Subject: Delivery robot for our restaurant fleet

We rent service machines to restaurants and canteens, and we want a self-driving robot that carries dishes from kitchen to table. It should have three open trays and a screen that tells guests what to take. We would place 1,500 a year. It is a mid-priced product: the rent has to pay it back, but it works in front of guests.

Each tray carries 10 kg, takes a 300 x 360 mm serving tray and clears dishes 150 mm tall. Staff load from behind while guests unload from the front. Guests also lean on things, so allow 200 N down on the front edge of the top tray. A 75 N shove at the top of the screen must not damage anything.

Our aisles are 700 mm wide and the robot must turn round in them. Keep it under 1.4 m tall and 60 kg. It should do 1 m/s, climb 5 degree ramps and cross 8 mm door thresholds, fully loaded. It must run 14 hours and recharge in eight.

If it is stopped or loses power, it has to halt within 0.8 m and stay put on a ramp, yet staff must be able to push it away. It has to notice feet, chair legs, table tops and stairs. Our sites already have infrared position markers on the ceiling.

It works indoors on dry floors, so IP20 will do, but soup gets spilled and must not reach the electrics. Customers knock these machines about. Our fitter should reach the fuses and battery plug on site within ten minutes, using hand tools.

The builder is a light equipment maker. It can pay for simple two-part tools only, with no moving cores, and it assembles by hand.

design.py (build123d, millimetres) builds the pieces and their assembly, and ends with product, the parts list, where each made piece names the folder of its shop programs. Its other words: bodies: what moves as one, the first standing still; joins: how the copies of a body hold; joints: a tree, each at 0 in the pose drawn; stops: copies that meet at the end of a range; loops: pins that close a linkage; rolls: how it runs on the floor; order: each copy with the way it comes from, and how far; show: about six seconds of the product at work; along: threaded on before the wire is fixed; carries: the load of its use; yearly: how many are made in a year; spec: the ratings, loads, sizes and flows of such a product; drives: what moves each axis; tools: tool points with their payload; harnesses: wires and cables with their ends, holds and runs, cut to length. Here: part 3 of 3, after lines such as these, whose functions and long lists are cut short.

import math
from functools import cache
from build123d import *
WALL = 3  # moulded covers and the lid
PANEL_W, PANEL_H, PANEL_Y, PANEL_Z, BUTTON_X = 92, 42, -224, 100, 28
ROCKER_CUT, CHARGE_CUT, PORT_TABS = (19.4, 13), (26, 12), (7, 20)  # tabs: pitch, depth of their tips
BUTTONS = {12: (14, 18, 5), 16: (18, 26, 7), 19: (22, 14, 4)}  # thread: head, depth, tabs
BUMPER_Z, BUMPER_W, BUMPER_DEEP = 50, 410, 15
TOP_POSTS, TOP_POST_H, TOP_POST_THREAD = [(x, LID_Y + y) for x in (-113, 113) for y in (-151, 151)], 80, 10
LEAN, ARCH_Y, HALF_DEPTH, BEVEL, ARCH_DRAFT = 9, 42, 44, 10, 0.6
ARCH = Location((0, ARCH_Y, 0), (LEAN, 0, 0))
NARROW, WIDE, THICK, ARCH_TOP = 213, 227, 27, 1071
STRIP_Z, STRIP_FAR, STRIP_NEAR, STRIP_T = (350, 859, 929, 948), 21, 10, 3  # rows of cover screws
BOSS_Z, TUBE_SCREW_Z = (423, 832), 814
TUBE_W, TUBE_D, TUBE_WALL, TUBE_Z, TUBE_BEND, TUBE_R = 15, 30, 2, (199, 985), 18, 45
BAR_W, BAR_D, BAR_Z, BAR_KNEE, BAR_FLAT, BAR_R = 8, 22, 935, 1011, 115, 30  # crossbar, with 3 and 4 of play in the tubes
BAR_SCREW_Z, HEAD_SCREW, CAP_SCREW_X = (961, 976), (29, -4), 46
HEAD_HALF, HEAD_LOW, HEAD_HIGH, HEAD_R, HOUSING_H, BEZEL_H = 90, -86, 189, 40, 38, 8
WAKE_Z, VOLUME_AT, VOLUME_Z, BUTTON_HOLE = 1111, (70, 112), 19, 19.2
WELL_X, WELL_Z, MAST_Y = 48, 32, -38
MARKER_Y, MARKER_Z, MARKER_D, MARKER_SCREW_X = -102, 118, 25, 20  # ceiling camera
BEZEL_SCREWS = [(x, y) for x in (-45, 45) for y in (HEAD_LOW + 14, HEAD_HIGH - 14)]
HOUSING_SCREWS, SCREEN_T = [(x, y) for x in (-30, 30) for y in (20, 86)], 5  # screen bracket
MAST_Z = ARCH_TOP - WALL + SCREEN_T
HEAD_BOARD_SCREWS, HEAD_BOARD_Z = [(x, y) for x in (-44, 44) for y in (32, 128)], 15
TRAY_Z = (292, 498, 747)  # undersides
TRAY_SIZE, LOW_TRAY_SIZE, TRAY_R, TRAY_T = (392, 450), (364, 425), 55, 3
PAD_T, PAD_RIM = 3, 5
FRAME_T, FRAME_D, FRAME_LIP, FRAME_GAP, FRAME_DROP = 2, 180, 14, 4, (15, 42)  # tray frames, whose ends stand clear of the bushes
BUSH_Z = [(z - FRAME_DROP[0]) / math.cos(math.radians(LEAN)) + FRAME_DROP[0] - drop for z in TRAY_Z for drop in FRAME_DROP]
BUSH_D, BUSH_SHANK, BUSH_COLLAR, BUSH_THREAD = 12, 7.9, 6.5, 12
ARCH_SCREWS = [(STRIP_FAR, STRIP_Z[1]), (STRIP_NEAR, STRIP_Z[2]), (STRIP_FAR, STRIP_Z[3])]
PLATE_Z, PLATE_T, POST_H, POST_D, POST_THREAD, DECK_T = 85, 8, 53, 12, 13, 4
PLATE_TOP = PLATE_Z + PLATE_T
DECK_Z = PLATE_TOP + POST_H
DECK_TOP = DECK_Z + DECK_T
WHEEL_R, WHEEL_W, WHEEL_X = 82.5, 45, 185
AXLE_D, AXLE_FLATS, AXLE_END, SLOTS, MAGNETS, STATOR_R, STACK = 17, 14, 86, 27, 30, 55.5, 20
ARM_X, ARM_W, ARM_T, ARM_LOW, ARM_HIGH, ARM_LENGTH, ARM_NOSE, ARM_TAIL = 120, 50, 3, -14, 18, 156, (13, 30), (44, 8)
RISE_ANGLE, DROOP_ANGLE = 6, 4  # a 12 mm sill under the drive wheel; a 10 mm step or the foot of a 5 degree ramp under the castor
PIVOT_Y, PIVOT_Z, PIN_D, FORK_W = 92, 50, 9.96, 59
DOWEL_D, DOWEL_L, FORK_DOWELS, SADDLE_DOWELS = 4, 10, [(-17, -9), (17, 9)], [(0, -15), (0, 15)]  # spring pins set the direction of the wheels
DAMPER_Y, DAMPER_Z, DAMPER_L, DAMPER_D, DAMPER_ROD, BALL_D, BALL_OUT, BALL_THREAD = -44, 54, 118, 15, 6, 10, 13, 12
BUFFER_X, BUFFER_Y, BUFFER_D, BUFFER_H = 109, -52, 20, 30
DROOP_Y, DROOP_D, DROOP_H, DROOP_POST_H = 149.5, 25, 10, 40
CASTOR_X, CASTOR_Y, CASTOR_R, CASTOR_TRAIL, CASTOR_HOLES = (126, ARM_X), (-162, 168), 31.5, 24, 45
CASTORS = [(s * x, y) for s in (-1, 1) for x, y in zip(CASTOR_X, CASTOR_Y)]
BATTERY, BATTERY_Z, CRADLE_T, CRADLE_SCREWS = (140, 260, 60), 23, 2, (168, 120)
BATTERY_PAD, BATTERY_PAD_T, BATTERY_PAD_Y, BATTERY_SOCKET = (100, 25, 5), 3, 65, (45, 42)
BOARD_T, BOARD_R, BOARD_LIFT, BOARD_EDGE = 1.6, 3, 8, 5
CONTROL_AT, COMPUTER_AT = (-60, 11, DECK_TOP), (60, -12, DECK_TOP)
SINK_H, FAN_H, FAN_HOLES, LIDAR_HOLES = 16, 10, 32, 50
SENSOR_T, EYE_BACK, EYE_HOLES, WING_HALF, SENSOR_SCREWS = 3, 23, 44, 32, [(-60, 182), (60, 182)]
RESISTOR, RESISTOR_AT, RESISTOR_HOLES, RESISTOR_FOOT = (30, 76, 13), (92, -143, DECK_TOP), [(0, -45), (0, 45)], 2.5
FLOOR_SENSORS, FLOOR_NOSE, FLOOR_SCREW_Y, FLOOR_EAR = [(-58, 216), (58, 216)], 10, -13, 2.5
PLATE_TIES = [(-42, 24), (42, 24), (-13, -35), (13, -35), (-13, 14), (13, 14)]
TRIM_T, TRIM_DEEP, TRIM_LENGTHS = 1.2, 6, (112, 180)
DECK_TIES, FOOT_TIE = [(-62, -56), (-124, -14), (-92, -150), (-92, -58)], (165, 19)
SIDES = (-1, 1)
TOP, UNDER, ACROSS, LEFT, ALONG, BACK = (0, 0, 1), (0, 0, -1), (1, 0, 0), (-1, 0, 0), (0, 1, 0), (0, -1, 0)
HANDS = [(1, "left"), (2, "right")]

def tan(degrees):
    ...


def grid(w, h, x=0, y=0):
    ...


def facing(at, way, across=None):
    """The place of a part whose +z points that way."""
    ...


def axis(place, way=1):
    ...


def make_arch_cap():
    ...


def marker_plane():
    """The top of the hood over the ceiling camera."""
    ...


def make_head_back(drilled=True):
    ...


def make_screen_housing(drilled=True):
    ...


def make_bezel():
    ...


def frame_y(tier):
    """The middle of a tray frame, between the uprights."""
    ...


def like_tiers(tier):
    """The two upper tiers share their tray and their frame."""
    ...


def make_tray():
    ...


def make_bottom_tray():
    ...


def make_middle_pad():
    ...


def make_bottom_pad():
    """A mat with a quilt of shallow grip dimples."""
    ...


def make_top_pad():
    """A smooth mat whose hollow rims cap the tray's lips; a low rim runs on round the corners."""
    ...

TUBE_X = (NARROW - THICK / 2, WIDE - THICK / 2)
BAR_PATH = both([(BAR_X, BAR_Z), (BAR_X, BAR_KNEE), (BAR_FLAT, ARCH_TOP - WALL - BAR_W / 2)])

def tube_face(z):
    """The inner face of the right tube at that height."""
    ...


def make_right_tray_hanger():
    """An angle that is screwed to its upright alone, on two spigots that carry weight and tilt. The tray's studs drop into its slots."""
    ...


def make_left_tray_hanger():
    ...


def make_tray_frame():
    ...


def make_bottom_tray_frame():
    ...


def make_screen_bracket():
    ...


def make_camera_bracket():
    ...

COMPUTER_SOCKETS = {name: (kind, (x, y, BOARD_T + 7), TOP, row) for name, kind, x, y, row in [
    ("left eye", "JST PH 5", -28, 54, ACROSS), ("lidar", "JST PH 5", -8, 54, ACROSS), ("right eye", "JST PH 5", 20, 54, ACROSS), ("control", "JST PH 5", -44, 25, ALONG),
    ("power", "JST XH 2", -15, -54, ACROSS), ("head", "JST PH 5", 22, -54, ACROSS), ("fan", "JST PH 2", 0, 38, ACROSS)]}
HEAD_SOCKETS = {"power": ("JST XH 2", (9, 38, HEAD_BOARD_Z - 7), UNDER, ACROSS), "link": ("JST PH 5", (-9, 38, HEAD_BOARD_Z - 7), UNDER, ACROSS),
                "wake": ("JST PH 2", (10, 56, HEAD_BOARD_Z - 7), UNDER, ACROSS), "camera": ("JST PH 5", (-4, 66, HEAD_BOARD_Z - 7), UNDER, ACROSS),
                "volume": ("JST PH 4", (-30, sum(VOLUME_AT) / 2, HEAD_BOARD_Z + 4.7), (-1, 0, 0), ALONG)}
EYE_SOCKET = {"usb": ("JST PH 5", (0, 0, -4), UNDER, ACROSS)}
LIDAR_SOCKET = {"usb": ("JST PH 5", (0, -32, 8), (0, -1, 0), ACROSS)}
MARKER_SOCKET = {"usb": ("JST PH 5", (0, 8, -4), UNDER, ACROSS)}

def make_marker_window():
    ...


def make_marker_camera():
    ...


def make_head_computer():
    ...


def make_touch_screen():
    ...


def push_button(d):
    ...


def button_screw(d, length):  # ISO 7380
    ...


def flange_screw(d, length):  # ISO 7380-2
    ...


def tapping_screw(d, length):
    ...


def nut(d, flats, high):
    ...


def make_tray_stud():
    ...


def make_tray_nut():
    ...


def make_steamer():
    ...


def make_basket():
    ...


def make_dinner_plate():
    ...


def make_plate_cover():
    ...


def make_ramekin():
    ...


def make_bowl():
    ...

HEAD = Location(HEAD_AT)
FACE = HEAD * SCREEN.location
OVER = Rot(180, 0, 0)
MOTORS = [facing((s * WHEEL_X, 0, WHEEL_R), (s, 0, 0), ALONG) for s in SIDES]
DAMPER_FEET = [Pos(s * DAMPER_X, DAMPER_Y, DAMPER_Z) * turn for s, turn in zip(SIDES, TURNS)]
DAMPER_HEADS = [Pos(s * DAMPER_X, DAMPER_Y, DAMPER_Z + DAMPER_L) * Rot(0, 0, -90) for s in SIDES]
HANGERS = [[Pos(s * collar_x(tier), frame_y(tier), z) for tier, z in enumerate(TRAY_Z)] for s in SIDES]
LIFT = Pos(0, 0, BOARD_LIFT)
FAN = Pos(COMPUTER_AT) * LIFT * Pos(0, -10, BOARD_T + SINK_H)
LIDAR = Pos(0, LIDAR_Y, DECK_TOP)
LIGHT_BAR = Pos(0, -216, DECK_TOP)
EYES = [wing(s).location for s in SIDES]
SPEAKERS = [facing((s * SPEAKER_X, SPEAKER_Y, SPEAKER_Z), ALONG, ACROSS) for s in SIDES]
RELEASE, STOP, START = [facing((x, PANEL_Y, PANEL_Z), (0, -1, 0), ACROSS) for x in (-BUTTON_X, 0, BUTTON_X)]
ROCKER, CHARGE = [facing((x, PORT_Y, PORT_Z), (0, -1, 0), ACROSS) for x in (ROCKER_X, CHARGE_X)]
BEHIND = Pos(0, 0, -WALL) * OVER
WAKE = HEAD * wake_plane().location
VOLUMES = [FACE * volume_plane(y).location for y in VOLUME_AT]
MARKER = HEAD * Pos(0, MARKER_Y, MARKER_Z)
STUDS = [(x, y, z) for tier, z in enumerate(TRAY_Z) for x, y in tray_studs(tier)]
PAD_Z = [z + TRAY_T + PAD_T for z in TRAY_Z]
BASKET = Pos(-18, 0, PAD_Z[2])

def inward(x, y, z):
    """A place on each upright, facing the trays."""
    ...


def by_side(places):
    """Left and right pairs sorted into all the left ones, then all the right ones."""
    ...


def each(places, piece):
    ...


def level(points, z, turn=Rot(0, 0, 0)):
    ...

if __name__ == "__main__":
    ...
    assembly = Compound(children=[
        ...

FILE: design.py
        *each(by_side([inward(tube_face(z) - STRIP_T - WALL + (y - 30) * tan(ARCH_DRAFT), s * y, z) for s in SIDES for y, z in ARCH_SCREWS]), button_screw(3, 8)),  # Arch screw
        ARCH * make_arch_cap(),  # Arch cap-1
        *each([ARCH * Pos(s * CAP_SCREW_X, 5, ARCH_TOP) for s in SIDES], button_screw(4, 8)),  # Cap screw
        HEAD * make_screen_bracket(),  # Screen bracket-1
        HEAD * make_camera_bracket(),  # Camera bracket-1
        *each([ARCH * Pos(s * HEAD_SCREW[0], HEAD_SCREW[1], MAST_Z + SENSOR_T) for s in SIDES], button_screw(5, 16)),  # Head screw
        FACE * make_screen_housing(),  # Screen housing-1
        *each([FACE * p for p in level(HOUSING_SCREWS, -SCREEN_T, OVER)], tapping_screw(3.5, 13)),  # Housing screw
        FACE * make_head_computer(),  # Head computer-1
        *each([FACE * p for p in level(HEAD_BOARD_SCREWS, HEAD_BOARD_Z + BOARD_T)], tapping_screw(2.9, 9.5)),  # Head computer screw
        *each(VOLUMES, push_button(19)),  # Volume button
        *each([v * BEHIND for v in VOLUMES], nut(19, 22, 3)),  # Volume button nut
        FACE * make_bezel(),  # Bezel-1
        FACE * make_touch_screen(),  # Touch screen-1
        *each([FACE * p for p in level(BEZEL_SCREWS, HOUSING_H - 10, OVER)], tapping_screw(2.9, 9.5)),  # Bezel screw
        MARKER * make_marker_camera(),  # Marker camera-1
        *each([MARKER * Pos(s * MARKER_SCREW_X, 0, 2) for s in SIDES], button_screw(3, 6)),  # Marker camera screw
        HEAD * make_head_back(),  # Head back-1
        HEAD * marker_plane().location * make_marker_window(),  # Marker window-1
        WAKE * push_button(19),  # Wake button-1
        WAKE * BEHIND * nut(19, 22, 3),  # Wake button nut-1
        *each([HEAD * facing((s * WELL_X, MAST_Y - 2.5, WELL_Z), (0, -1, 0)) for s in SIDES], button_screw(3, 6)),  # Head back screw
        Pos(0, frame_y(0), TRAY_Z[0]) * make_bottom_tray_frame(),  # Bottom tray frame-1
        *each([Pos(0, frame_y(k), TRAY_Z[k]) for k in like_tiers(1)], make_tray_frame()),  # Tray frame
        *each(HANGERS[0], make_left_tray_hanger()),  # Left tray hanger
        *each(HANGERS[1], make_right_tray_hanger()),  # Right tray hanger
        *each(by_side([inward(tube_face(z) - BUSH_COLLAR - FRAME_T, 0, z) for z in BUSH_Z]), flange_screw(5, 10)),  # Tray frame screw
        Pos(0, 0, TRAY_Z[0]) * make_bottom_tray(),  # Bottom tray-1
        *each([Pos(0, 0, z) for z in TRAY_Z[1:]], make_tray()),  # Tray
        *each([Pos(p) * Pos(0, 0, TRAY_T) * OVER for p in STUDS], make_tray_stud()),  # Tray stud
        *each([Pos(p) * Pos(0, 0, -2 * FRAME_T) * OVER for p in STUDS], make_tray_nut()),  # Tray nut
        Pos(0, 0, PAD_Z[0] - PAD_T) * make_bottom_pad(),  # Bottom pad-1
        Pos(0, 0, PAD_Z[1] - PAD_T) * make_middle_pad(),  # Middle pad-1
        Pos(0, 0, PAD_Z[2] - PAD_T) * make_top_pad(),  # Top pad-1
        Pos(-72, 106, PAD_Z[1]) * make_steamer(),  # Steamer-1
        Pos(62, -80, PAD_Z[1]) * make_dinner_plate(),  # Dinner plate-1
        Pos(62, -80, PAD_Z[1] + 15) * make_plate_cover(),  # Plate cover-1
        Pos(-127, -130, PAD_Z[1]) * make_ramekin(),  # Ramekin-1
        Pos(100, 150, PAD_Z[1]) * make_bowl(),  # Bowl-1
        BASKET * make_basket(),  # Basket-1
        BASKET * Pos(188, 0, 0) * Rot(0, 12.13, 0) * Pos(-113, 0, 0) * make_plate_cover(),  # Plate cover-2
    ])


# ---- Wiring
# Rails
#   VBAT    48 V, 15 A fuse   battery, by the battery lead; charged at 3 A from the charge socket through a 4 A fuse and a diode
#   VDRIVE  48 V, 2 x 2.4 A at rated torque and 1.2 m/s (2 x 7 A for seconds)   from VBAT through a relay for 200 V DC and 20 A, by the drive supplies, with a 10 A fuse each.
#           While the stop loop is closed it is precharged to 84% of VSW, so a welded contact shows at each start.
#           Braking current returns past the relay through a diode; above 57.7 V a chopper feeds the brake resistor, through a slow 1.5 A fuse and its lead.
#   VSW     48 V, 2 A fuse    from VBAT through the power switch and a soft start of 1.3 A; feeds both converters and, by the drive supplies, the gates and logic of the drive boards
#   VFREE   48 V, 1 A fuse    from VBAT through the release button alone; lifts both brakes, by the drive supplies, and holds the drive relay open
#   +12V    5 A converter     computer (3 A fuse), head (2 A fuse), stop loop (0.5 A fuse), which comes back as COIL, feeds that relay and enables the drive boards
#   +5V     5 A converter     control board, light bar, speakers, floor sensors (2 A fuse); each drive board makes its own 12, 5 and 3.3 V
#           Both converters stop at 42 V, so a flat pack keeps a reserve for lifting the brakes.
# Loads and inputs
#   Hub motors, 3.6 A rated, 11 A peak: bridge of each drive board, motor lead. The drives brake with rated torque at most.
#   Spring-applied brakes, 48 V 0.2 A to lift, pulsed down to 1.5 W: J5 of each drive board, motor lead. They close without COIL, without power and in reset.
#   Hall sensors and encoders: J3 of each drive board, motor lead
#   Stop loop: thermal switch of the brake resistor, a transistor that the bumper's comparator holds on, and one contact of the stop button.
#     Each breaks COIL, which cuts VDRIVE, turns both bridges off and closes the brakes. The button's other contact tells the control board; panel harness.
#     The control board closes the relay again only after the start button.
#   Release button: panel harness. It stays in, and frees the wheels for pushing, also with the stop latched or the robot off.
#   Bumper, floor sensors, speakers, light bar: control board, by leads of those names; it measures the bumper's end resistor, and carries the inertial unit
#   Lidar, stereo cameras, fan: computer, by leads of those names
#   Touch screen, marker camera, wake and volume buttons: head computer, by leads of those names; the head link joins the computers
# The leads of each skirt are held on it, end in plugs under the service lid, and have a loop for the skirt's whole way off.
SUPPLY = ["VDRIVE", "GND", "COIL", "VSW", "VFREE"]
LINK, CAN = ["+5V", "GND", "STOP", "START", "RELEASE", "DRIVE_ON", "VSENSE", "CHARGING", "EDGE_OK"], ["CANH", "CANL", "GND"]
POWER_PINS = {"J1": ["GND", "VBAT"], "J2": ["VDRIVE_L", *SUPPLY[1:]], "J3": ["VDRIVE_R", *SUPPLY[1:]], "J4": ["CHARGE", None, "GND"],
              "J6": ["+12V_PC", "GND"], "J7": ["+12V_HEAD", "GND"], "J8": LINK, "J9": ["DUMP", "VDUMP", "LOOP", "COOL"],
              "J5": ["KEY", "KEY_ON", "RESERVE", "VFREE", "+12V", "COIL", "STOP", "GND", "START", "GND"]}
DRIVE_PINS = {"J1": SUPPLY, "J2": ["U", "V", "W"], "J3": ["+5V", "GND", "HALL_U", "HALL_V", "HALL_W", "ENC_A", "ENC_B"], "J4": CAN, "J5": ["BRAKE_P", "BRAKE_N"]}
CONTROL_PINS = {"J1": LINK, "J2": ["+5V", "LIGHT"], "J3": ["TX", "RX", "PC_ON", "PC_UP", "GND"], "J4": CAN, "J5": CAN, "J6": ["LEFT_P", "LEFT_N", "RIGHT_P", "RIGHT_N"],
                "J7": ["BUMPER", "GND"], "J8": ["+5V", "GND", "FLOOR_L", "+5V", "GND", "FLOOR_R"]}
USB, ETHERNET = ["VBUS", "GND", "DM", "DP"], ["TX_P", "TX_N", "RX_P", "RX_N"]
COLOURS = ["yellow", "green", "blue", "white", "orange", "brown", "violet", "grey", "pink", "white"]


def spot(place, *point):
    return list((place * Pos(*point)).position)


def heading(place, way):
    return list(Vector(spot(place, *way)) - place.position)


def end(copy, by, place, at, out, row=ACROSS, **more):
    return {"on": copy, "by": by, "at": spot(place, *at), "out": heading(place, out), "row": heading(place, row), **more}


def plug(copy, place, socket, **more):
    return end(copy, socket[0], place, *socket[1:], **more)


def header(name, ref, k=1, **more):
    return {"board": f"{name} board-{k}", "ref": ref, **more}


def at_computer(name, **more):
    return plug("Computer-1", Pos(COMPUTER_AT) * LIFT, COMPUTER_SOCKETS[name], **more)


def at_head(name, **more):
    return plug("Head computer-1", FACE, HEAD_SOCKETS[name], **more)


def tie(copy, at, z, along=ALONG):
    return {"tie": copy, "at": [*at, z], "along": along}


def taped(copy, *at, along=ALONG):
    return {"by": "tape", "on": copy, "at": list(at), "along": along}


def on_rear_skirt(x, radius):
    """A lead of that radius is glued down on the roof of the service recess, so that no pull reaches the tabs."""
    return {"by": "glue", "on": "Rear skirt-1", "at": [x, PANEL_Y - 3, PANEL_Z + PANEL_H / 2 + WALL + 0.5 + radius], "along": ACROSS}


def on_tabs(copy, by, place, pitch, deep, numbers=(1, 2)):
    """The two tabs of a panel part, which stand face to face."""
    return end(copy, by, place, (0, 0, -deep), UNDER, ALONG, pins={str(n): spot(place, s * pitch / 2, 0, -deep) for n, s in zip(numbers, SIDES)})


def on_button(copy, place, d, by="solder"):
    return on_tabs(copy, by, place, 5, sum(BUTTONS[d][1:]))


def wires(nets, size, amps, a="a", b="b", first=1):
    """One wire for each net, from pin first onward at a to pin 1 onward at b."""
    colour = lambda k, net: "black" if net == "GND" else "red" if net.startswith(("+", "VBAT", "VDRIVE", "CHARGE")) else COLOURS[k + first - 1]
    return [[net, f"{a}.{first + k}", f"{b}.{k + 1}", f"{size} {colour(k, net)}", amps] for k, net in enumerate(nets) if net]


def lead(name, after, a, b, via, strands, cover="twisted", **holds):
    return {"name": name, "after": after, "ends": {"a": a, "b": b}, "holds": holds, "runs": [{"via": ["a", *via, "b"], "cover": cover}], "wires": strands}


def data_lead(name, after, a, b, via, nets, amps, **holds):
    """Two twisted pairs in a screen, whose drain wire takes the fifth pin."""
    cores = [[net, str(n), str(n), colour, amps] for n, (net, colour) in enumerate(zip(nets, ("red", "black", "white", "green")), 1)]
    kind = f"2x2x0.08 screened twisted pair cable, {90 if nets is USB else 100} ohm"
    return {"name": name, "after": after, "ends": {"a": a, "b": b}, "holds": holds, "runs": [["a", *via, "b"]],
            "cables": [{"kind": kind, "d": 3.5, "from": "a", "to": "b", "cores": [*cores, ["SCREEN", "5", "5", "screen", 0]]}]}

def motor_lead(k, hand):
    s = SIDES[k - 1]
    motor = end(f"Motor axle-{k}", "lead", MOTORS[k - 1], (0, 0, -AXLE_END), UNDER, pitch=0.5)
    sensors = [[net, f"sensors.{n}", f"motor.{n + 3}", size, amps] for n, (net, _, _, size, amps) in enumerate(wires(DRIVE_PINS["J3"], "AWG28 flex", 0.03), 1)]
    brake = [[net, f"brake.{n}", f"motor.{n + 10}", size, amps] for n, (net, _, _, size, amps) in enumerate(wires(DRIVE_PINS["J5"], "AWG26 flex", 0.2), 1)]
    return {"name": f"{hand.title()} motor lead", "after": "Board screw-12",
            "ends": {"motor": motor, "phases": header("Drive", "J2", k), "sensors": header("Drive", "J3", k), "brake": header("Drive", "J5", k)},
            "holds": {"tie": tie("Chassis plate-1", PLATE_TIES[k - 1], PLATE_TOP + 3.5)},
            "runs": [{"via": ["motor", 88, [s * 70, -3, 96], [s * 47, 2, 103], "tie"], "cover": "braid"},
                     ["tie", 80, [s * 49 - 15, 52, 128], "phases"], ["tie", 80, [s * 49 + 12, 50, 128], "sensors"], ["tie", 76, [s * 49 - 2, 50, 128], "brake"]],
            "wires": wires(DRIVE_PINS["J2"], "AWG18 silicone", 3.6, "phases", "motor") + sensors + brake}


def drive_leads(k, hand):
    s = SIDES[k - 1]
    can_way = [[150, [-80, 62, 184], [-50, 122, 150]], [175, [-18, 60, 184], [48, 122, 150]]][k - 1]
    return [motor_lead(k, hand),
            lead(f"{hand.title()} drive supply", "Board screw-12", header("Power", f"J{k + 1}", keyed="labelled; both outlets are alike"), header("Drive", "J1", k),
                 [83, [10 + s * 11, -70, 130], "rear", 50, "front", 140 - 4 * s, [s * 13, 54, 118], [s * 37 - 4, 100, 135]],
                 wires([POWER_PINS[f"J{k + 1}"][0] + ">VDRIVE", "GND"], "AWG16 silicone", 2.4) + wires([None, None, *SUPPLY[2:]], "AWG22 silicone", 0.2),
                 rear=tie("Chassis plate-1", PLATE_TIES[k + 1], PLATE_TOP + 3), front=tie("Chassis plate-1", PLATE_TIES[k + 3], PLATE_TOP + 3)),
            lead(f"{hand.title()} CAN lead", "Light bar-1", header("Control", f"J{k + 3}", keyed="labelled; both carry the same nets"), header("Drive", "J4", k), can_way, wires(CAN, "AWG26", 0.05)),
            data_lead(f"{hand.title()} stereo camera lead", "Lidar screw-4", at_computer(f"{hand} eye", keyed="labelled left and right"), plug(f"Stereo camera-{k}", EYES[k - 1], EYE_SOCKET["usb"]),
                      [170 - 20 * s, [42 + s * 36, 72, 198], [8 + s * 62, 126, 186], "deck", 95, [s * 80, 162, 110]], USB, 0.3,
                      deck=taped("Long edge trim-2", s * 66, 140.5, DECK_Z + DECK_T / 2, along=(-0.3 * s, -0.2, 1)))]


def climb(k):
    """Holds and way of a lead from the foot of an upright to the neck; it passes outside the cover's bosses."""
    s, face, (x0, z0), (x1, z1) = SIDES[k - 1], TUBE_D / 2 + 2, *BAR_PATH[1:3]
    foot = spot(ARCH, s * FOOT_TIE[0], FOOT_TIE[1], TUBE_Z[0] + 2)
    on_frame = lambda copy, x, y, z, way, **more: {"by": "tape", "on": copy, "at": spot(ARCH, s * x, y, z), "along": heading(ARCH, way), **more}
    holds = {f"tube{n}": on_frame(f"Upright tube-{k}", tube_face(z) + TUBE_W / 2, face, z, TOP) for n, z in enumerate((275, 335, 475, 580, 685, 790, 930))}
    holds |= {"foot": tie(f"Upright foot-{k}", foot[:2], foot[2], (s, 0, 0)),
              "knee": on_frame("Crossbar-1", (x0 + x1) / 2, BAR_D / 2 + 2, (z0 + z1) / 2, (s * (x1 - x0), 0, z1 - z0), after="Crossbar-1"),
              "bar": on_frame("Crossbar-1", 80, BAR_D / 2 + 2, z1, (-s, 0, 0), after="Crossbar-1")}
    low, high = [spot(ARCH, s * TUBE_X[1], 29, z) for z in BOSS_Z]
    way = ["foot", 90, spot(ARCH, s * 193, 20, 232), "tube0", 61, "tube1", 148, low, "tube2", 106, "tube3", 106, "tube4", 106, "tube5", 148, high, "tube6",
           128, spot(ARCH, s * 196, 17, 1002), "knee", 86, "bar", 130, spot(ARCH, s * 25, 20, 1058), spot(FACE, -s * 9, 15, -18)]
    return holds, way


def panel_harness():
    ends = {"switch": on_tabs("Power switch-1", "spade 4.8", ROCKER, *PORT_TABS), "release": on_button("Release button-1", RELEASE, 12), "start": on_button("Start button-1", START, 16)}
    ends["stop"] = end("Stop button body-1", "solder", STOP, (0, 0, -30), UNDER, pins={str(n): spot(STOP, x, y, -30) for n, (x, y) in enumerate(grid(8, 6), 1)})
    nets = POWER_PINS["J5"]
    return {"name": "Panel harness", "after": "Stop button nut-1", "ends": {**ends, "a": header("Power", "J5", after="@rear skirt")},
            "holds": {"skirt": on_rear_skirt(-34, 3), "fork": {"at": [-6, -190, 130], "along": ALONG}},
            "runs": [{"via": ["a", 365, [-30, -160, 140], [-110, -158, 112], [-165, -178, 104], [-120, -212, 116], "skirt"], "cover": "braid"}, {"via": ["skirt", 54, "fork"], "cover": "braid"},
                     ["fork", 115, [-14, -174, 112], [-20, -182, 72], "switch"], ["fork", 70, [-20, -176, 114], "release"], ["fork", 56, [-3, -175, 114], "stop"], ["fork", 70, [14, -172, 116], "start"]],
            "wires": [w for name, first, last, amps in (("switch", 1, 2, 1), ("release", 3, 4, 0.45), ("stop", 5, 8, 0.12), ("start", 9, 10, 0.01))
                      for w in wires(nets[first - 1:last], "AWG24", amps, "a", name, first)]}


def forked(name, after, a, ends, fork, vias, nets, amps, **holds):
    """One plug that serves two parts, each with half of its pins."""
    half = len(nets) // 2
    return {"name": name, "after": after, "ends": {"a": a, "b": ends[0], "c": ends[1]}, "holds": {"fork": fork, **holds},
            "runs": [{"via": ["a", *vias[0], "fork"], "cover": "twisted"}, ["fork", *vias[1], "b"], ["fork", *vias[2], "c"]],
            "wires": wires(nets[:half], "AWG26", amps) + wires(nets[half:], "AWG26", amps, "a", "c", half + 1)}


HERE = Location()
(LEFT_HOLDS, LEFT_WAY), (RIGHT_HOLDS, RIGHT_WAY) = climb(1), climb(2)
HARNESSES = [
    *[harness for k, hand in HANDS for harness in drive_leads(k, hand)],
    lead("Battery lead", "Light bar-1", header("Power", "J1"), end("Battery-1", "XT60", Pos(0, -BATTERY[1] / 2, BATTERY_Z), (BATTERY_SOCKET[0], 0, BATTERY_SOCKET[1]), BACK),
         [142, [45, -172, 78], [42, -170, 128]], wires(POWER_PINS["J1"], "AWG14 silicone", 5.8), "braid"),
    lead("Brake resistor lead", "Resistor screw-2", header("Power", "J9"), end("Brake resistor-1", "lead", Pos(RESISTOR_AT), (-7, RESISTOR[1] / 2, 8), ALONG, pitch=3),
         [100, [60, -106, 155], [68, -86, 164]], wires(POWER_PINS["J9"][:2], "AWG18 silicone", 1.1) + wires([None, None, *POWER_PINS["J9"][2:]], "AWG22 silicone", 0.12)),
    lead("Charge lead", "Stop button nut-1", header("Power", "J4", after="@rear skirt"), on_tabs("Charge socket-1", "spade 4.8", CHARGE, *PORT_TABS, (1, 3)),
         [365, [40, -162, 138], [115, -158, 108], [175, -176, 100], [125, -210, 112], "skirt", 140, [14, -212, 128], [14, -184, 100], [16, -186, 70]],
         wires(POWER_PINS["J4"], "AWG22", 3), skirt=on_rear_skirt(34, 1.7)),
    panel_harness(),
    lead("Control link", "Light bar-1", header("Power", "J8"), header("Control", "J1"), [95, [-34, -92, 140], [-56, -80, 157], "tie", 92, [-66, -32, 182]], wires(LINK[:2], "AWG22", 1.3) + wires([None, None, *LINK[2:]], "AWG26", 0.01),
         "tape", tie=tie("Deck-1", DECK_TIES[0], DECK_TOP + 2.4)),
    lead("Computer supply", "Light bar-1", header("Power", "J6"), at_computer("power"), [110, [38, -90, 160], [42, -80, 186]], wires(POWER_PINS["J6"], "AWG22", 1.5)),
    lead("Computer link", "Light bar-1", header("Control", "J3"), at_computer("control"), [55, [0, 12, 186]], wires(CONTROL_PINS["J3"], "AWG26", 0.01)),
    data_lead("Lidar lead", "Lidar screw-4", at_computer("lidar", keyed="labelled"), plug("Lidar-1", LIDAR, LIDAR_SOCKET["usb"]), [150, [42, 62, 196], [4, 112, 168]], USB, 0.4),
    lead("Fan lead", "Fan screw-4", at_computer("fan"), end("Fan-1", "lead", FAN, (0, 20, 5), ALONG, pitch=1), [40], wires(POWER_PINS["J6"], "AWG28", 0.1)),
    lead("Light bar lead", "Light bar-1", header("Control", "J2"), end("Light bar-1", "lead", LIGHT_BAR, (DECK_TIES[2][0], 2, 3), ALONG, pitch=1), [65, [-91, -30, 178], "front", 94, "rear", 68],
         wires(CONTROL_PINS["J2"], "AWG26", 0.3), rear=tie("Deck-1", DECK_TIES[2], DECK_TOP + 1.2), front=tie("Deck-1", DECK_TIES[3], DECK_TOP + 1.2)),
    lead("Bumper lead", "Bumper-1", header("Control", "J7", after="@front skirt", keyed="red housing and header"), end("Bumper-1", "lead", HERE, (0, 248.6, BUMPER_Z), BACK, pitch=1),
         [400, [-55, 70, 200], [50, 82, 208], [85, 104, 206], [50, 126, 204], [-40, 132, 176], "slot", 85, [-52, 222, 158], "wall", 105, [-46, 234, 70], [-14, 230, 52]],
         wires(CONTROL_PINS["J7"], "AWG26", 0.01), "sleeve", slot=taped("Front skirt-1", -52, 180, 162.6), wall=taped("Front skirt-1", -52, 232, 120, along=(0, -0.14, 1))),
    forked("Floor sensor lead", "Light bar-1", header("Control", "J8"), [end(f"Floor sensor-{k}", "lead", Pos(*at, PLATE_TOP), (0, -8, 8), BACK, pitch=1.2) for k, at in enumerate(FLOOR_SENSORS, 1)],
           taped("Chassis plate-1", 0, 164, PLATE_TOP + 1.8), [[150, [-56, 48, 190], [-30, 124, 172], "trim", 70, [-8, 142, 110]], [85], [85]], CONTROL_PINS["J8"], 0.02,
           trim=taped("Long edge trim-2", -24, 140.8, DECK_Z + DECK_T / 2, along=(0, -0.2, 1))),
    forked("Speaker lead", "Lidar screw-4", header("Control", "J6"), [end(f"Speaker terminals-{k}", "solder", SPEAKERS[k - 1], (0, -17, -9.5), UNDER, pitch=6) for k, _ in HANDS],
           {"at": [0, 150, 135], "along": ALONG}, [[150, [-44, 58, 182], [-8, 118, 142]], [58], [58]], CONTROL_PINS["J6"], 0.45),
    lead("Head supply", "Foot screw-8", header("Power", "J7"), at_head("power", after="@head"), [90, [-46, -88, 150], [-66, -82, 160], "edge", 80, [-100, -44, 160], "deck", 110, [-126, 22, 188], *LEFT_WAY], wires(POWER_PINS["J7"], "AWG22", 1),
         edge=taped("Deck-1", -77, -62, DECK_TOP + 1.8, along=(-0.4, 1, 0)), deck=tie("Deck-1", DECK_TIES[1], DECK_TOP + 1.8), **LEFT_HOLDS),
    data_lead("Head link", "Foot screw-8", at_computer("head", keyed="labelled"), at_head("link", after="@head", keyed="labelled"), [150, [96, -44, 200], [124, 20, 203], *RIGHT_WAY], ETHERNET, 0.02, **RIGHT_HOLDS),
    data_lead("Marker camera lead", "@marker camera", at_head("camera", keyed="labelled"), plug("Marker camera-1", MARKER, MARKER_SOCKET["usb"]), [110, spot(HEAD, 2, -60, 72)], USB, 0.4),
    lead("Wake button lead", "Head screw-2", at_head("wake"), on_button("Wake button-1", WAKE, 19, "spade 2.8"), [135, spot(HEAD, -12, -48, 52), spot(HEAD, -18, -62, 78)], wires(["WAKE", "GND"], "AWG24", 0.01)),
    forked("Volume button lead", "Head computer screw-4", at_head("volume"), [on_button(f"Volume button-{k}", place, 19) for k, place in enumerate(VOLUMES, 1)],
           {"at": spot(FACE, -44, sum(VOLUME_AT) / 2, 20), "along": heading(FACE, LEFT)}, [[12], [37], [37]], ["SOFTER", "GND", "LOUDER", "GND"], 0.01),
    {"name": "Touch screen lead", "after": "Head computer screw-4", "runs": [["a", 90, spot(FACE, 0, 0, 8), "b"]], "cables": [{"kind": "FFC 30-way 0.5 pitch", "from": "a", "to": "b", "amps": 0.3}],
     "ends": {"a": end("Head computer-1", "FFC 30", FACE, (0, 26, HEAD_BOARD_Z + 3), BACK), "b": end("Touch screen-1", "FFC 30", FACE, (0, -30, HOUSING_H - 1.5), ALONG)}},
]


# ---- Product
def copies(name, first, last=None):
    return [f"{name}-{k}" for k in (range(first, last + 1) if last else range(1, first + 1))]


def made(material, finish, *names):
    return {name: {"folder": name.lower().replace(" ", "_"), "material": material, "finish": finish} for name in names}


def standard(what, *names, **more):
    return {name: {"bought": what, **more} for name in names}


def unit(what, material, finish, grams, *threads, **more):
    return {"bought": what, "material": material, "finish": finish, "grams": grams, **({"threads": list(threads)} if threads else {}), **more}


def thread(male, d, pitch, z0, z1, x=0, y=0):
    return {"male": male, "d": d, "pitch": pitch, "from": [x, y, z0], "to": [x, y, z1]}


def flanged(d, pitch, length, grams):
    return unit(f"flanged button head screw ISO 7380-2, M{d} x {length}", "steel", "blackened steel", grams, thread(True, d, pitch, 0, -length))


def panel_button(name, what, d, finish, body="", material="PA6"):
    return {name + body: unit(what, material, finish, d, thread(True, d, 1, 0, -10)), name + " nut": unit(what, "brass", "nickel", d * d / 100, thread(False, d, 1, 0, 3))}


def put(names, way=TOP, travel=40):
    return {"put": [names] if isinstance(names, str) else names, "from": list(way), "travel": travel}


def group(name, first, *steps):
    return {"group": name, "steps": [{"put": [first]}, *steps]}


def from_inside(name, count):
    """Screws of the left upright, then those of the right one."""
    return [put(copies(name, count), ACROSS, 20), put(copies(name, count + 1, 2 * count), LEFT, 20)]


RISE, THROUGH = axis(ARCH), Plane(ARCH).y_dir
WHITE, BLACK, GREY, RED, COAT = "#dde1e7 plastic", "#202124 plastic", "#43464c plastic", "#c4141f rubber", "black paint"
HUB_MOTOR = "hub servo motor 165 x 45, 48 V 200 W, 5 N m, 27 slots, 30 magnets, Hall sensors, 1024-line encoder and spring-applied brake of 4 N m"
DAMPER = "hydraulic damper 15 x 6, stroke 36, damped both ways, 25 N at 100 mm/s, relief at 400 N, no gas charge, with M6 ball joints"
CASTOR = "swivel castor, top plate 60 x 60, 63 x 22 polyurethane, 50 kg"
STOP_BUTTON = "emergency stop button 16 mm, 24 mm head, twist release, 2 NC"
SPEAKER = "full-range loudspeaker 40 x 40 x 18, 8 ohm, 3 W"


def stator(k):
    return [f"Motor {n}-{k}" for n in ("axle", "stator", "winding", "Hall and encoder reader", "brake body")] + copies("Motor bearing inner ring", 2 * k - 1, 2 * k)


def rotor(k):
    return [f"Motor {n}-{k}" for n in ("rotor shell", "magnet ring", "cover", "encoder ring", "brake disc")] + [f"Tyre-{k}"] + copies("Motor bearing outer ring", 2 * k - 1, 2 * k)


def castor(k):
    return put([f"Castor {n}-{k}" for n in ("plate", "fork", "wheel")], UNDER)


def suspension_steps(k, hand):
    out, inner = (LEFT, ACROSS)[::3 - 2 * k]
    return [
        group(f"{hand} drive", f"Swing arm-{k}", put(f"Castor seat-{k}"), put(f"Pivot bush-{2 * k - 1}", out, 15), put(f"Pivot bush-{2 * k}", inner, 15),
              castor(2 * k), put(copies("Castor screw", 4 * k + 5, 4 * k + 8), UNDER, 100),
              {"put": [f"Damper tube-{k}", f"Damper rod-{k}", f"Damper stud-{k}", f"Damper stud-{k + 2}"], "path": [[14 * inner[0], 0, 0], [0, 0, 40]]}, put(f"Damper nut-{k}", out, 15),
              group(f"{hand} saddle", f"Axle saddle-{k}", put(copies("Locating pin", 2 * k + 3, 2 * k + 4), UNDER, 15)), put(f"@{hand} saddle"),
              put(stator(k) + rotor(k), TOP, 120), put(f"Axle cap-{k}"), put(copies("Axle bolt", 4 * k - 3, 4 * k), TOP, 80), put(copies("Axle nut", 4 * k - 3, 4 * k), UNDER, 20)),
        put(f"@{hand} drive", UNDER, 150), put(f"Pivot pin-{k}", inner, 80), put(f"Pivot clip-{k}", ALONG, 20)]


def upright_steps(k, hand):
    inner = (ACROSS, LEFT)[k - 1]
    return [group(f"{hand} upright", f"Upright tube-{k}", put(copies("Tray bush", 6 * k - 5, 6 * k), inner), put(copies("Cover strip", 4 * k - 3, 4 * k), inner),
                  put(f"Upright foot-{k}", axis(ARCH, -1)), put(copies("Upright gusset", 2 * k - 1, 2 * k), RISE, 20)),
            put(f"@{hand} upright", TOP, 80)]


TRAYS, TRAY_FRAMES, PADS = ["Bottom tray-1", "Tray-1", "Tray-2"], ["Bottom tray frame-1", "Tray frame-1", "Tray frame-2"], ["Bottom pad-1", "Middle pad-1", "Top pad-1"]


def slid_in(name, lift):
    return {"put": [name], "path": [[0, 0, lift], [0, -520, 0]]}


def tray_steps(k):
    """The hangers are screwed to the uprights; frame and tray are then laid on them and bolted down."""
    hangers = [step for side, (hand, way) in enumerate((("Left", ACROSS), ("Right", LEFT)))
               for step in (put(f"{hand} tray hanger-{k + 1}", way, 20), put(copies("Tray frame screw", 6 * side + 2 * k + 1, 6 * side + 2 * k + 2), way, 20))]
    return [*hangers, group(f"tray {k + 1}", TRAYS[k], put(copies("Tray stud", 4 * k + 1, 4 * k + 4)), put(TRAY_FRAMES[k], UNDER)),
            slid_in(f"@tray {k + 1}", 16), put(copies("Tray nut", 4 * k + 1, 4 * k + 4), UNDER, 15)]


product = {
    "name": "Restaurant delivery robot",
    "yearly": 1500,
    "pieces": {
        **made("ABS", GREY, "Rear skirt", "Front skirt", "Screen housing", "Bezel"),
        **made("ABS", WHITE, "White band", "Outer cover", "Arch cap", "Head back"),
        **made("ABS", BLACK, "Base top", "Service lid", "Left inner cover", "Right inner cover", "Arch cover", "Drain funnel"),
        **made("PC", "#2f86ff plastic", "Light diffuser"),
        **made("acrylic", "clear", "Camera window", "Marker window"),
        **made("silicone", RED, "Bottom pad", "Middle pad", "Top pad"),
        **made("foam", "black foam", "Battery pad"),
        **made("aluminium 5052-H32", COAT, "Tray", "Bottom tray"),
        **made("structural steel S355", COAT, "Tray frame", "Bottom tray frame", "Left tray hanger", "Right tray hanger", "Upright foot", "Upright gusset"),
        **made("structural steel S355", "zinc steel", "Axle cap", "Castor seat", "Screen bracket"),
        **made("steel DC01", "zinc steel", "Battery cradle"),
        **made("mild steel S235", "zinc steel", "Swing arm", "Pivot bracket", "Damper bracket", "Sensor bracket", "Camera bracket", "Crossbar"),
        **made("mild steel S235", COAT, "Chassis plate", "Deck", "Upright tube", "Tray bush", "Cover strip"),
        **made("free-cutting steel 11SMnPb30", "zinc steel", "Deck post"),
        **made("stainless steel 303", "stainless steel", "Pivot pin"),
        **made("aluminium 6061-T6", "aluminium", "Axle saddle"),
        **made("FR4", "green", "Power board", "Drive board", "Control board"),
        **{f"Motor {name}": unit(HUB_MOTOR, material, finish, grams) for name, material, finish, grams in [
            ("axle", "steel", "steel", 160), ("stator", "electrical steel", "dark grey steel", 680), ("winding", "copper", "copper", 340),
            ("Hall and encoder reader", "FR4", "green plastic", 15), ("encoder ring", "ferrite", "black ferrite", 8), ("bearing inner ring", "steel", "steel", 12),
            ("bearing outer ring", "steel", "steel", 27), ("magnet ring", "steel", "nickel", 350), ("rotor shell", "aluminium", "black paint", 470), ("cover", "aluminium", "black paint", 150),
            ("brake body", "steel", "zinc steel", 520), ("brake disc", "friction lining", "dark grey plastic", 12)]},
        "Tyre": unit(HUB_MOTOR, "rubber", "black rubber", 310),
        "Castor plate": unit(CASTOR, "steel", "zinc steel", 105),
        "Castor fork": unit(CASTOR, "steel", "zinc steel", 140),
        "Castor wheel": unit(CASTOR, "polyurethane", "grey rubber", 60),
        **{name: unit(f"rubber buffer {d} x {h}, stud M6 x 8", "rubber", "black rubber", grams, thread(True, 6, 1, 0, 8))
           for name, d, h, grams in (("Bump stop", BUFFER_D, BUFFER_H, 16), ("Droop stop", DROOP_D, DROOP_H, 14))},
        "Damper tube": unit(DAMPER, "steel", "black paint", 55),
        "Damper rod": unit(DAMPER, "steel", "chrome", 25),
        "Damper stud": unit(DAMPER, "steel", "zinc steel", 10, {"male": True, "d": 6, "pitch": 1, "from": [BALL_OUT, 0, 0], "to": [BALL_OUT + BALL_THREAD, 0, 0]}),
        "Locating pin": unit(f"slotted spring pin ISO 8752 {DOWEL_D} x {DOWEL_L}, heavy duty", "spring steel", "blackened steel", 0.6),
        "Pivot bush": unit("flanged plain bush 10 x 12 x 7, flange 18, plastic", "PA6", "dark grey plastic", 0.6),
        **{f"{name} edge trim": unit(f"rubber edge channel for {DECK_T} mm sheet, self-adhesive, cut to {length}", "EPDM rubber", "black rubber", length / 40) for name, length in zip(("Short", "Long"), TRIM_LENGTHS)},
        "Droop standoff": unit("male-female hexagon standoff M6 x 40 + 12, 10 across flats, steel", "steel", "zinc steel", 27,
                               thread(True, 6, 1, 0, -12), thread(False, 6, 1, DROOP_POST_H, DROOP_POST_H - POST_THREAD)),
        "Board standoff": unit("male-female hexagon standoff M3 x 8 + 6, 5.5 across flats, brass", "brass", "brass", 1.78, thread(True, 3, 0.5, -0.75, -6), thread(False, 3, 0.5, BOARD_LIFT, BOARD_LIFT - 6)),
        "Top standoff": unit("male-female hexagon standoff M4 x 80 + 8, 7 across flats, brass", "brass", "brass", 28, thread(True, 4, 0.7, 0, -8), thread(False, 4, 0.7, TOP_POST_H, TOP_POST_H - TOP_POST_THREAD)),
        "Battery": unit("lithium-ion battery pack 48 V 18 Ah, 13S6P, with protection board and thermistor, XT60 socket", "ABS", "#2456b0 plastic", 4800),
        "Computer": unit("navigation computer 12 V 12 W with heat sink and 2.4 GHz radio, 100 x 120", "aluminium", "#27553a plastic", 170,
                         *[thread(False, 3, 0.5, BOARD_T + SINK_H, BOARD_T + SINK_H - 9, *p) for p in grid(FAN_HOLES, FAN_HOLES, 0, -10)]),
        "Fan": unit("axial fan 40 x 40 x 10, 12 V 1 W", "PBT", "black plastic", 14),
        "Brake resistor": unit("aluminium-cased brake resistor 15 ohm 60 W, 100 x 30 x 13, with leads and a thermal switch that opens at 100 C", "aluminium", "aluminium", 75),
        "Floor sensor": unit("infrared time-of-flight cliff sensor 5 V 0.1 W, 20 to 300 mm, open-collector output, with lead", "PC", "black plastic", 4),
        "Lidar": unit("2D lidar 5 V 2 W, 220 degrees, 20 m, USB", "PC", "black plastic", 130),
        "Stereo camera": unit("stereo depth camera 5 V 1.5 W, 110 x 80 degrees, USB", "aluminium", "black paint", 45, *[thread(False, 3, 0.5, 0, 6, s * EYE_HOLES / 2) for s in SIDES]),
        "Marker camera": unit("infrared marker camera with eight emitters, 5 V 2 W, 120 degrees, USB", "aluminium", "black paint", 40),
        "Speaker frame": unit(SPEAKER, "zinc steel", "zinc steel", 27),
        "Speaker magnet": unit(SPEAKER, "hard ferrite", "black ferrite", 16),
        "Speaker cone": unit(SPEAKER, "paper", "black paper", 0.8, flexible=True),
        "Speaker terminals": unit(SPEAKER, "tinned brass on fibre board", "tin", 0.38),
        "Light bar": unit("LED light bar, blue, 5 V 1.5 W, 216 long, self-adhesive", "PC", "#5aa0ff plastic", 12),
        "Bumper": unit("safety switch edge 16 x 15, 10 mm overtravel, 440 long, self-adhesive, with 8.2 kOhm end resistor and lead", "rubber", "black rubber", 75),
        "Head computer": unit("screen computer 12 V 6 W, 2 GB, 16 GB, with 2.4 GHz aerial, 100 x 108", "FR4", "#27553a plastic", 70),
        "Touch screen": unit("touch screen 10.1 inch, 800 x 1280, 3 W", "glass", "#10161f plastic", 330),
        **panel_button("Stop button", STOP_BUTTON, 16, "black plastic", " body"),
        "Stop button head": unit(STOP_BUTTON, "PA6", "red plastic", 5),
        **panel_button("Start button", "panel push button 16 mm, momentary, 3 A", 16, "stainless steel", material="stainless steel"),
        **panel_button("Release button", "panel push button 12 mm, push on and push off, 60 V DC 1 A", 12, "dark grey plastic"),
        **panel_button("Wake button", "panel push button 19 mm, short, momentary, 2 A, bright", 19, "stainless steel", material="stainless steel"),
        **panel_button("Volume button", "panel push button 19 mm, short, momentary, 2 A, black", 19, "black plastic"),
        "Power switch": unit("snap-in rocker switch 21 x 15, cut-out 19.4 x 13, 1-pole, 60 V DC 3 A", "PA6", "black plastic", 4),
        "Charge socket": unit("snap-in charging socket with dust cap, 2-pole, 60 V 5 A", "PA6", "white plastic", 8),
        # Machine screws and standoffs that go into tapped metal are bought with a nylon locking patch.
        **standard("ISO7380 M6x10", "Castor screw", "Pivot bracket screw", "Cradle screw"),
        **standard("ISO7380 M6x12", "Deck screw"),
        **standard("ISO7380 M6x16", "Post screw", "Foot screw"),
        **standard("ISO7380 M5x10", "Crossbar screw", finish="blackened steel"),
        **standard("ISO7380 M5x16", "Head screw"),
        **standard("ISO7380 M4x8", "Sensor bracket screw", "Resistor screw", "Cap screw", finish="blackened steel"),
        "Tray frame screw": flanged(5, 0.8, 10, 2.9),
        **{name: flanged(4, 0.7, 8, 1.5) for name in ("Skirt screw", "Band screw")},
        **standard("NYLON M4", "Lid washer", finish="black plastic"),
        **standard("ISO7380 M3x10", "Tube screw", finish="blackened steel"),
        **standard("ISO7380 M4x10", "Damper bracket screw"),
        **standard("ISO7380 M4x16", "Lid screw", finish="blackened steel"),
        **standard("ISO7380 M3x6", "Board screw", "Lidar screw", "Marker camera screw", "Head back screw", finish="blackened steel"),
        **standard("ISO7380 M3x8", "Stereo camera screw", "Floor sensor screw", "Leg screw", "Arch screw", finish="blackened steel"),
        **standard("ISO7380 M3x4", "Speaker screw"),
        **standard("ISO7380 M3x16", "Fan screw"),
        **standard("TAPPING 2.9x9.5", "Cover screw", "Head computer screw", "Bezel screw", finish="blackened steel"),
        **standard("TAPPING 3.5x13", "Housing screw"),
        **standard("ISO4762 M6x70", "Axle bolt"),  # 5 N m; the cap stands clear of the saddle and presses on the axle's flat
        **standard("ISO7040 M6", "Axle nut", "Damper nut"),
        "Tray nut": unit("flanged nylon-insert lock nut M4, flange 10", "steel", "zinc steel", 1.6, thread(False, 4, 0.7, 0, 6)),
        **standard("STUD M4x15", "Tray stud"),
        **standard("CLINCH M6", "Clinch nut"),
        **standard("DIN6799 8", "Pivot clip"),
        "Steamer": unit("bamboo steamer with lid, 218 mm", "bamboo", "#c39a5e paint", 300, prop=True),
        "Basket": unit("bamboo basket, 190 mm", "bamboo", "#a8623a paint", 120, prop=True),
        "Dinner plate": unit("dinner plate, 240 mm", "porcelain", "white paint", 340, prop=True),
        "Plate cover": unit("plate cover, 226 mm", "copolyester", "clear", 160, prop=True),
        "Ramekin": unit("ramekin, 74 mm", "porcelain", "white paint", 80, prop=True),
        "Bowl": unit("bowl, 104 mm", "porcelain", "white paint", 110, prop=True),
    },
    "bodies": {
        "frame": ["Chassis plate-1"],
        **{f"{hand} arm": [f"Swing arm-{k}", f"Axle saddle-{k}", f"Axle cap-{k}", *copies("Pivot bush", 2 * k - 1, 2 * k), *copies("Axle bolt", 4 * k - 3, 4 * k),
                           *copies("Axle nut", 4 * k - 3, 4 * k), *stator(k), f"Castor seat-{k}", f"Castor plate-{2 * k}", *copies("Castor screw", 4 * k + 5, 4 * k + 8),
                           *copies("Locating pin", 2 * k + 3, 2 * k + 4), f"Damper stud-{k}", f"Damper nut-{k}"] for k, hand in HANDS},
        **{f"{hand} damper {part}": [f"Damper {part}-{k}"] for k, hand in HANDS for part in ("tube", "rod")},
        **{f"{hand} wheel": rotor(k) for k, hand in HANDS},
        **{f"castor fork {k}": [f"Castor fork-{k}"] for k in range(1, 5)},
        **{f"castor wheel {k}": [f"Castor wheel-{k}"] for k in range(1, 5)},
        "stop button": ["Stop button head-1"],
    },
    "joins": [
        *[[f"Pivot bush-{k}", f"Swing arm-{(k + 1) // 2}", "press"] for k in range(1, 5)],
        # Clinch nuts and studs are pressed into the bare sheet before it is coated; the order puts them in with their groups
        *[[n, "Deck-1", "press"] for n in copies("Clinch nut", 4)],
        *[[f"Tray stud-{k + 1}", TRAYS[k // 4], "press"] for k in range(12)],
        *[[n, f"Upright tube-{k}", "weld"] for k, _ in HANDS for n in [f"Upright foot-{k}", *copies("Tray bush", 6 * k - 5, 6 * k), *copies("Cover strip", 4 * k - 3, 4 * k)]],  # TIG
        *[[n, f"Upright {part}-{k}", "weld"] for k, _ in HANDS for n in copies("Upright gusset", 2 * k - 1, 2 * k) for part in ("tube", "foot")],
        *[[f"Castor seat-{k}", f"Swing arm-{k}", "weld"] for k, _ in HANDS],
        *[[n, part, "press"] for k, _ in HANDS for n in copies("Locating pin", 2 * k - 1, 2 * k) for part in ("Chassis plate-1", f"Pivot bracket-{k}")],
        *[[n, part, "press"] for k, _ in HANDS for n in copies("Locating pin", 2 * k + 3, 2 * k + 4) for part in (f"Axle saddle-{k}", f"Swing arm-{k}")],
        *[[n, "Deck-1", "glue"] for n in ("Light bar-1", "Short edge trim-1", *copies("Long edge trim", 2))],
        *[[n, "Battery-1", "glue"] for n in copies("Battery pad", 2)], ["Light diffuser-1", "White band-1", "glue"], ["Bumper-1", "Front skirt-1", "glue"],
        *[[n, "Front skirt-1", "glue"] for n in copies("Camera window", 2)], ["Marker window-1", "Head back-1", "glue"], ["Touch screen-1", "Bezel-1", "glue"],
        ["Power switch-1", "Rear skirt-1", "snap"], ["Charge socket-1", "Rear skirt-1", "snap"],
        *[[pad, sheet, "rests"] for pad, sheet in zip(PADS, TRAYS)],
        *[[n, "Middle pad-1", "rests"] for n in ("Steamer-1", "Dinner plate-1", "Ramekin-1", "Bowl-1")], ["Plate cover-1", "Dinner plate-1", "rests"],
        ["Basket-1", "Top pad-1", "rests"], ["Plate cover-2", "Basket-1", "rests"], ["Plate cover-2", "Top pad-1", "rests"],
    ],
    "joints": [
        *[{"name": f"{hand} suspension", "type": "hinge", "on": "frame", "moves": f"{hand} arm", "at": [s * ARM_X, PIVOT_Y, PIVOT_Z], "axis": ACROSS, "range": [-RISE_ANGLE, DROOP_ANGLE]} for s, (_, hand) in zip(SIDES, HANDS)],
        *[{"name": f"{hand} damper swing", "type": "hinge", "on": "frame", "moves": f"{hand} damper tube", "at": list(p.position), "axis": ACROSS, "range": [-2, 2]} for p, (_, hand) in zip(DAMPER_HEADS, HANDS)],
        *[{"name": f"{hand} damper stroke", "type": "slide", "on": f"{hand} damper tube", "moves": f"{hand} damper rod", "at": spot(p, 0, 0, DAMPER_L / 2), "axis": TOP, "range": [-14, 22]}
          for p, (_, hand) in zip(DAMPER_FEET, HANDS)],
        *[{"name": f"{hand} wheel", "type": "hinge", "on": f"{hand} arm", "moves": f"{hand} wheel", "at": [s * WHEEL_X, 0, WHEEL_R], "axis": LEFT} for s, (_, hand) in zip(SIDES, HANDS)],
        *[{"name": f"castor swivel {k}", "type": "hinge", "on": body, "moves": f"castor fork {k}", "at": [*at, PLATE_Z - 10], "axis": TOP}
          for k, (at, body) in enumerate(zip(CASTORS, ("frame", "left arm", "frame", "right arm")), 1)],
        *[{"name": f"castor wheel {k}", "type": "hinge", "on": f"castor fork {k}", "moves": f"castor wheel {k}", "at": [x, y + CASTOR_TRAIL, CASTOR_R], "axis": LEFT} for k, (x, y) in enumerate(CASTORS, 1)],
        {"name": "stop button", "type": "slide", "on": "frame", "moves": "stop button", "at": [0, PANEL_Y, PANEL_Z], "axis": ALONG, "range": [0, 4]},
    ],
    "stops": [{"joint": f"{hand} suspension", "at": at, "between": [f"{part}-{k}", f"{stop}-{k}"]}
              for k, hand in HANDS for at, part, stop in ((-RISE_ANGLE, "Swing arm", "Bump stop"), (DROOP_ANGLE, "Castor seat", "Droop stop"))],
    "loops": [{"between": [f"{hand} damper rod", f"{hand} arm"], "at": list(p.position), "axis": ACROSS, "type": "ball"} for p, (_, hand) in zip(DAMPER_FEET, HANDS)],
    "drives": [{"joint": f"{hand} wheel", "by": [f"Motor stator-{k}", f"Motor magnet ring-{k}"], "rated": 5, "peak": 15, "speed": 834, "brake": True} for k, hand in HANDS],
    "rolls": {"along": ALONG, "wheels": [[f"{hand} wheel", f"Tyre-{k}"] for k, hand in HANDS] + [[f"castor wheel {k}", f"Castor wheel-{k}"] for k in range(1, 5)]},
    "tools": [{"on": sheet, "at": [0, 0, z], "payload_kg": 10} for sheet, z in zip(TRAYS, PAD_Z)],
    "carries": [{"on": [sheet], "newtons": 100} for sheet in TRAYS],
    "harnesses": HARNESSES,
    "order": [
        {"put": ["Chassis plate-1"]},
        put(copies("Deck post", 6)), put(copies("Post screw", 6), UNDER),
        castor(1), castor(3), put(copies("Castor screw", 8), UNDER, 100),
        put(copies("Locating pin", 4), UNDER), put(copies("Pivot bracket", 2), UNDER), put(copies("Pivot bracket screw", 4), UNDER, 60), put(copies("Bump stop", 2), UNDER),
        *[step for k, hand in HANDS for step in suspension_steps(k, hand)],
        put(copies("Floor sensor", 2)), put(copies("Floor sensor screw", 2)),
        put(copies("Board standoff", 12)), put(["Power board-1", *copies("Drive board", 2)]), put(copies("Board screw", 12)),
        group("battery", "Battery cradle-1", put("Battery-1", TOP, 60), put(copies("Battery pad", 2))), put("@battery", UNDER, 100), put(copies("Cradle screw", 4), UNDER),
        group("sensors", "Sensor bracket-1", *[step for k, e in enumerate(EYES, 1) for step in (put(f"Stereo camera-{k}", axis(e)), put(copies("Stereo camera screw", 2 * k - 1, 2 * k), axis(e, -1), 15))],
              *[put([f"Speaker {n}-{k}" for n in ("frame", "magnet", "cone", "terminals")], ALONG) for k, _ in HANDS], put(copies("Speaker screw", 8), ALONG)),
        group("deck", "Deck-1", put(copies("Clinch nut", 4), UNDER), put(copies("Droop standoff", 2), UNDER), put(copies("Droop stop", 2), UNDER),  # built and wired on the bench
              put(["Short edge trim-1", "Long edge trim-2"], BACK, 12), put("Long edge trim-1", ALONG, 12), put("@sensors", UNDER), put(copies("Sensor bracket screw", 2), UNDER, 60),
              put(copies("Board standoff", 13, 20)), put(["Control board-1", "Computer-1"]), put(copies("Board screw", 13, 20)), put("Fan-1"), put(copies("Fan screw", 4)),
              put("Lidar-1"), put(copies("Lidar screw", 4))),
        put("@deck", TOP, 150), put(copies("Deck screw", 2)),
        put(copies("Damper bracket", 2), BACK, 15), put(copies("Damper bracket screw", 4)), put(copies("Damper nut", 3, 4), BACK, 15),
        put("Light bar-1"), put("Brake resistor-1"), put(copies("Resistor screw", 2)),
        *[step for k, hand in HANDS for step in upright_steps(k, hand)], put(copies("Foot screw", 8), TOP, 25),
        group("rear skirt", "Rear skirt-1", put(["Stop button body-1", "Stop button head-1"], BACK), put(["Start button-1", "Release button-1", "Power switch-1", "Charge socket-1"], BACK),
              put(["Stop button nut-1", "Start button nut-1", "Release button nut-1"], ALONG)),
        put("@rear skirt", BACK, 280), put(copies("Skirt screw", 4), UNDER, 12),
        group("front skirt", "Front skirt-1", put([*copies("Camera window", 2), "Bumper-1"], ALONG)), put("@front skirt", ALONG, 240), put(copies("Skirt screw", 5, 8), UNDER, 12),
        group("band", "White band-1", put("Light diffuser-1", ALONG, 20)), put("@band", BACK, 300), put(copies("Band screw", 4), TOP, 20),
        put(copies("Top standoff", 4)), put(copies("Drain funnel", 2), TOP, 170), {"put": ["Base top-1"], "path": [[0, 0, 10], axis(ARCH, 800)]},
        slid_in("Service lid-1", 25), put(copies("Lid washer", 4)), put(copies("Lid screw", 4)),
        put("Crossbar-1", RISE, 70), *from_inside("Crossbar screw", 2),
        put("Left inner cover-1", ACROSS, 50), put("Right inner cover-1", LEFT, 50), *from_inside("Leg screw", 2), *from_inside("Tube screw", 1),
        put("Outer cover-1", LEFT), put("Outer cover-2", ACROSS), *from_inside("Cover screw", 4),
        put("Arch cover-1", THROUGH, 80), put("Arch cover-2", -THROUGH, 80), *from_inside("Arch screw", 6),
        put("Arch cap-1", RISE, 240), put(copies("Cap screw", 2), RISE),
        group("screen", "Bezel-1", put("Touch screen-1", axis(FACE, -1))),
        group("head", "Screen housing-1", put(copies("Volume button", 2), axis(VOLUMES[0])), put(copies("Volume button nut", 2), axis(VOLUMES[0], -1), 20),
              put("Head computer-1", axis(FACE)), put(copies("Head computer screw", 4), axis(FACE)), put("@screen", axis(FACE)), put(copies("Bezel screw", 4), axis(FACE, -1), 50),
              put("Screen bracket-1", axis(FACE, -1)), put(copies("Housing screw", 4), axis(FACE, -1), 20)),
        put("@head", THROUGH, 100),
        group("marker camera", "Camera bracket-1", put("Marker camera-1"), put(copies("Marker camera screw", 2))), put("@marker camera", BACK, 100), put(copies("Head screw", 2), RISE, 20),
        group("head back", "Head back-1", put("Marker window-1"), put("Wake button-1", axis(WAKE)), put("Wake button nut-1", axis(WAKE, -1), 25)),
        put("@head back", BACK, 140), put(copies("Head back screw", 2), BACK, 50),
        *[step for k in range(3) for step in tray_steps(k)], *[slid_in(pad, 20) for pad in PADS],
        *[slid_in(n, 20) for n in ("Steamer-1", "Bowl-1", "Dinner plate-1", "Plate cover-1", "Ramekin-1", "Basket-1")], slid_in("Plate cover-2", 45),
    ],
    "show": [
        {"light": True, "seconds": 0.4},
        {"move": {"roll": 80, **{f"castor swivel {k}": 180 for k in range(1, 5)}}, "seconds": 0.7},
        {"move": {"roll": 500}, "seconds": 1.6},
        {"light": True, "seconds": 1},
        {"move": {"roll": 900}, "seconds": 1.6},
        {"light": True, "seconds": 0.7},
    ],
    "spec": {"size": [458, 516, 1260], "grams": 52000, "volts": 48, "watts": 60, "ip": 20, "run_hours": 14,
             "loads": [{"on": "Tray-2", "newtons": 200, "way": UNDER, "at": [0, TRAY_SIZE[1] / 2 - 10, TRAY_Z[2] + TRAY_T]},  # a guest leans on the top tray
                       {"on": "Screen housing-1", "newtons": 75, "way": BACK, "at": spot(FACE, 0, HEAD_HIGH - 2, VOLUME_Z)}]},  # a push at the head; the empty robot begins to tip before this
}
